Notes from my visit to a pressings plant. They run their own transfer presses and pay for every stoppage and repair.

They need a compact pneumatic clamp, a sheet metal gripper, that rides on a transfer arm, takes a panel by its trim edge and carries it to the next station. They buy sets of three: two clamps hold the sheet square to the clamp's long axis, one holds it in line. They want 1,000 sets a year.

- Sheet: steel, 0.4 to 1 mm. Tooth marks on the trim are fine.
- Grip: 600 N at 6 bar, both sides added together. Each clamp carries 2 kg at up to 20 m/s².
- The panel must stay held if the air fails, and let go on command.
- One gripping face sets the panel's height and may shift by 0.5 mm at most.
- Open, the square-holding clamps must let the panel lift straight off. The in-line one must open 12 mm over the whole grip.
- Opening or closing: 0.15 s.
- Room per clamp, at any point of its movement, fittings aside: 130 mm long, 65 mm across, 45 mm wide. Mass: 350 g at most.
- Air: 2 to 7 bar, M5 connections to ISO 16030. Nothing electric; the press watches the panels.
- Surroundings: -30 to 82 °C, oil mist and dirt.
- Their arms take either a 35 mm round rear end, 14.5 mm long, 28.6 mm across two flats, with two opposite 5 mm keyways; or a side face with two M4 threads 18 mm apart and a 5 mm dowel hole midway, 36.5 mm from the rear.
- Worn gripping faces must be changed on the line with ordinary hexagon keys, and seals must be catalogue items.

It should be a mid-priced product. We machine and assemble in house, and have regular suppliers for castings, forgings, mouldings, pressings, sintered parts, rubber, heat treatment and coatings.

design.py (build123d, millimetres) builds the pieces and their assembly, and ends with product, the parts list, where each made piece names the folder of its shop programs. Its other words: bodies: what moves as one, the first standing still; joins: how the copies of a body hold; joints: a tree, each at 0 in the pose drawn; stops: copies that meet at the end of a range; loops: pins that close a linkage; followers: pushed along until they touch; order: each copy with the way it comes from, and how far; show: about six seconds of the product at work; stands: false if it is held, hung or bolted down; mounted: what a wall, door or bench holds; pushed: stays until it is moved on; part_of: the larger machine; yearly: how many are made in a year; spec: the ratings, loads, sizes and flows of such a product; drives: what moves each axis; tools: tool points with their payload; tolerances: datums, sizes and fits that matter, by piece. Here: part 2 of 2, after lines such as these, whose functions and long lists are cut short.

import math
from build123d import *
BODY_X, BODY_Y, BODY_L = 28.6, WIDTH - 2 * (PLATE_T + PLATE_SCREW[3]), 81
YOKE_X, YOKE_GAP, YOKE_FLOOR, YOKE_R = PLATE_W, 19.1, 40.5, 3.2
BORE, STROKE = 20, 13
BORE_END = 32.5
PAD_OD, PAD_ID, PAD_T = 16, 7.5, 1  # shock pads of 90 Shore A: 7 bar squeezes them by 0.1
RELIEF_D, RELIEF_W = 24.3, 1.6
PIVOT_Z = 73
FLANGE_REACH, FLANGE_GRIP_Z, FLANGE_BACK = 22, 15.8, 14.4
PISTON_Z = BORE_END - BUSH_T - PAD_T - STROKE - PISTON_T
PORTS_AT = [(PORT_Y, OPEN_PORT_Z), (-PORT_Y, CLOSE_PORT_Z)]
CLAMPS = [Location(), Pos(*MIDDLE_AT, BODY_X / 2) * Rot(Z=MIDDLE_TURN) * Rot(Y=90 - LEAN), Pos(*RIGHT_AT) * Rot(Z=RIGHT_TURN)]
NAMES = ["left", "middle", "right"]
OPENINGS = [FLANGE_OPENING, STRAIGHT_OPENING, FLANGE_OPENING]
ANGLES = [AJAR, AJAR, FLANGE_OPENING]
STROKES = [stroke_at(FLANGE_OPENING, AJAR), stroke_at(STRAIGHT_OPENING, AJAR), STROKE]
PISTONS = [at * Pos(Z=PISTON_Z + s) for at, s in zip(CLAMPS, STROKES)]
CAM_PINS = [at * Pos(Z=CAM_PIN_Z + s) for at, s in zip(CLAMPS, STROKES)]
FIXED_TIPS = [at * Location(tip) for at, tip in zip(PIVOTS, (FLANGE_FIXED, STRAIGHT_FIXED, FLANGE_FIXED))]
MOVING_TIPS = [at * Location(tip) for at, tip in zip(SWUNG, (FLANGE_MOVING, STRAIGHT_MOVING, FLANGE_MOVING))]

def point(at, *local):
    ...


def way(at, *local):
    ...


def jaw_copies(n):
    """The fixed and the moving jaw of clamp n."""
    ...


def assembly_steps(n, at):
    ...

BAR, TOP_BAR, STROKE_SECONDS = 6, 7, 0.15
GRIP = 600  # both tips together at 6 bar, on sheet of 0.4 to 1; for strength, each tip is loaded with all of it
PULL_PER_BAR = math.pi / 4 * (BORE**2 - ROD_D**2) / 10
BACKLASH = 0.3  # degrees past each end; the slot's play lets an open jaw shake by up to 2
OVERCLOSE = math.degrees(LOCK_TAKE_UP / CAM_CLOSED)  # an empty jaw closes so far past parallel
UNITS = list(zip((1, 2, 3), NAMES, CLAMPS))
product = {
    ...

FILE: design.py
    "joints": [joint for n, name, at in UNITS for joint in (
        {"name": f"{name} piston", "type": "slide", "on": "bodies", "moves": f"{name} piston", "at": point(PISTONS[n - 1], 0, 0, 0), "axis": way(at, 0, 0, 1),
         "range": [-STROKES[n - 1], STROKE - STROKES[n - 1]]},
        {"name": f"{name} jaw", "type": "hinge", "on": "bodies", "moves": f"{name} jaw", "at": point(at, 0, 0, PIVOT_Z), "axis": way(at, 0, -1, 0),
         "range": [-ANGLES[n - 1] - OVERCLOSE - BACKLASH, OPENINGS[n - 1] - ANGLES[n - 1] + BACKLASH]},
        *({"name": f"{name} slider {k}", "type": "slide", "on": "bodies", "moves": f"{name} slider {k}", "at": point(CAM_PINS[n - 1], 0, side * (BODY_Y + YOKE_GAP) / 4, 0), "axis": way(at, 0, 0, 1),
           "range": [-STROKES[n - 1], STROKE - STROKES[n - 1]]} for k, side in ((1, -1), (2, 1))))],
    "loops": [{"between": [f"{name} slider {k}", f"{name} piston"], "at": point(CAM_PINS[n - 1], 0, side * (BODY_Y + YOKE_GAP) / 4, 0), "axis": way(at, 0, 1, 0)}
              for n, name, at in UNITS for k, side in ((1, -1), (2, 1))],
    "followers": [{"joint": f"{name} jaw", "between": [jaw_copies(n)[1], f"Cam roller-{n}"], "pushed": True} for n, name, _ in UNITS],
    "stops": [stop for n, name, _ in UNITS for stop in (
        {"joint": f"{name} piston", "at": -STROKES[n - 1], "between": [f"Piston-{n}", f"Shock pad-{n}"]},
        {"joint": f"{name} piston", "at": STROKE - STROKES[n - 1], "between": [f"Shock pad-{n + 3}", f"Rod bush-{n}"]})],
    # Supply: air at 2 to 7 bar from a 5/2 valve on the press. The front port closes the jaws and the rear one opens them; nothing is electric.
    # The rating is the pull that closes; opening has the whole piston, 188 N at 6 bar, so the lock always lets go.
    "drives": [{"joint": f"{name} piston", "by": [f"Body-{n}", f"Piston-{n}"], "rated": round(BAR * PULL_PER_BAR), "peak": round(TOP_BAR * PULL_PER_BAR),
                "speed": round(STROKE / STROKE_SECONDS)} for n, name, _ in UNITS],
    "tools": [{"on": f"Moving jaw tip-{n}", "at": point(MOVING_TIPS[n - 1], 0, 0, 0), "payload_kg": 2} for n in (1, 2, 3)],
    "order": [step for n, _, at in UNITS for step in assembly_steps(n, at)],
    "show": [{"move": {f"{name} piston": stroke - now for name, stroke, now in zip(NAMES, strokes, STROKES)}, "seconds": seconds, "steady": True} for strokes, seconds in (
        ((STROKE, STROKE, STROKES[0]), 3), ((STROKE, STROKE, 0), 0.5), ((STROKE, STROKE, STROKES[0]), 0.5), (STROKES, 3), ((0, 0, STROKE), 0.5), (STROKES, 0.5))],
    "stands": False,
    "mounted": [f"Body-{n}" for n in (1, 2, 3)],  # at work each is held by its round rear or its side holes
    "part_of": "transfer press tooling",
    "spec": {
        "grams": 3 * (240 + 27),
        "celsius": [-30, 82],
        # The grip is given in the lock only, the last 2 degrees of closing; the swing moves just the jaw
        "work": [{"drive": f"{name} piston", "by": "fluid", "out": f"{name} jaw", "travel": OPENINGS[n - 1], "newtons": GRIP / 2 * FLANGE_REACH, "rated": round(BAR * PULL_PER_BAR)}
                 for n, name, _ in UNITS],
        "loads": [load for n in (1, 2, 3) for load in (
            {"on": f"Fixed jaw tip-{n}", "newtons": GRIP, "way": way(FIXED_TIPS[n - 1], 0, 0, -1), "at": point(FIXED_TIPS[n - 1], 0, 0, 0)},
            {"on": f"Moving jaw tip-{n}", "newtons": GRIP, "way": way(MOVING_TIPS[n - 1], 0, 0, -1), "at": point(MOVING_TIPS[n - 1], 0, 0, 0)},
            {"in": f"Body-{n}", "bar": TOP_BAR})],
        "mates": [["Body-1", "M5"], ["Body-1", "M4"]],
        "flows": [{"of": "air", "bar": TOP_BAR, "in": point(at, 1 - BODY_X / 2, y, z), "out": point(at, 0, 0.85 * BORE / 2, room), "bore": 1}
                  for at in CLAMPS[:1] for (y, z), room in zip(PORTS_AT, (PISTON_Z - PAD_T / 2, BORE_END - RELIEF_W / 2))],
    },
}
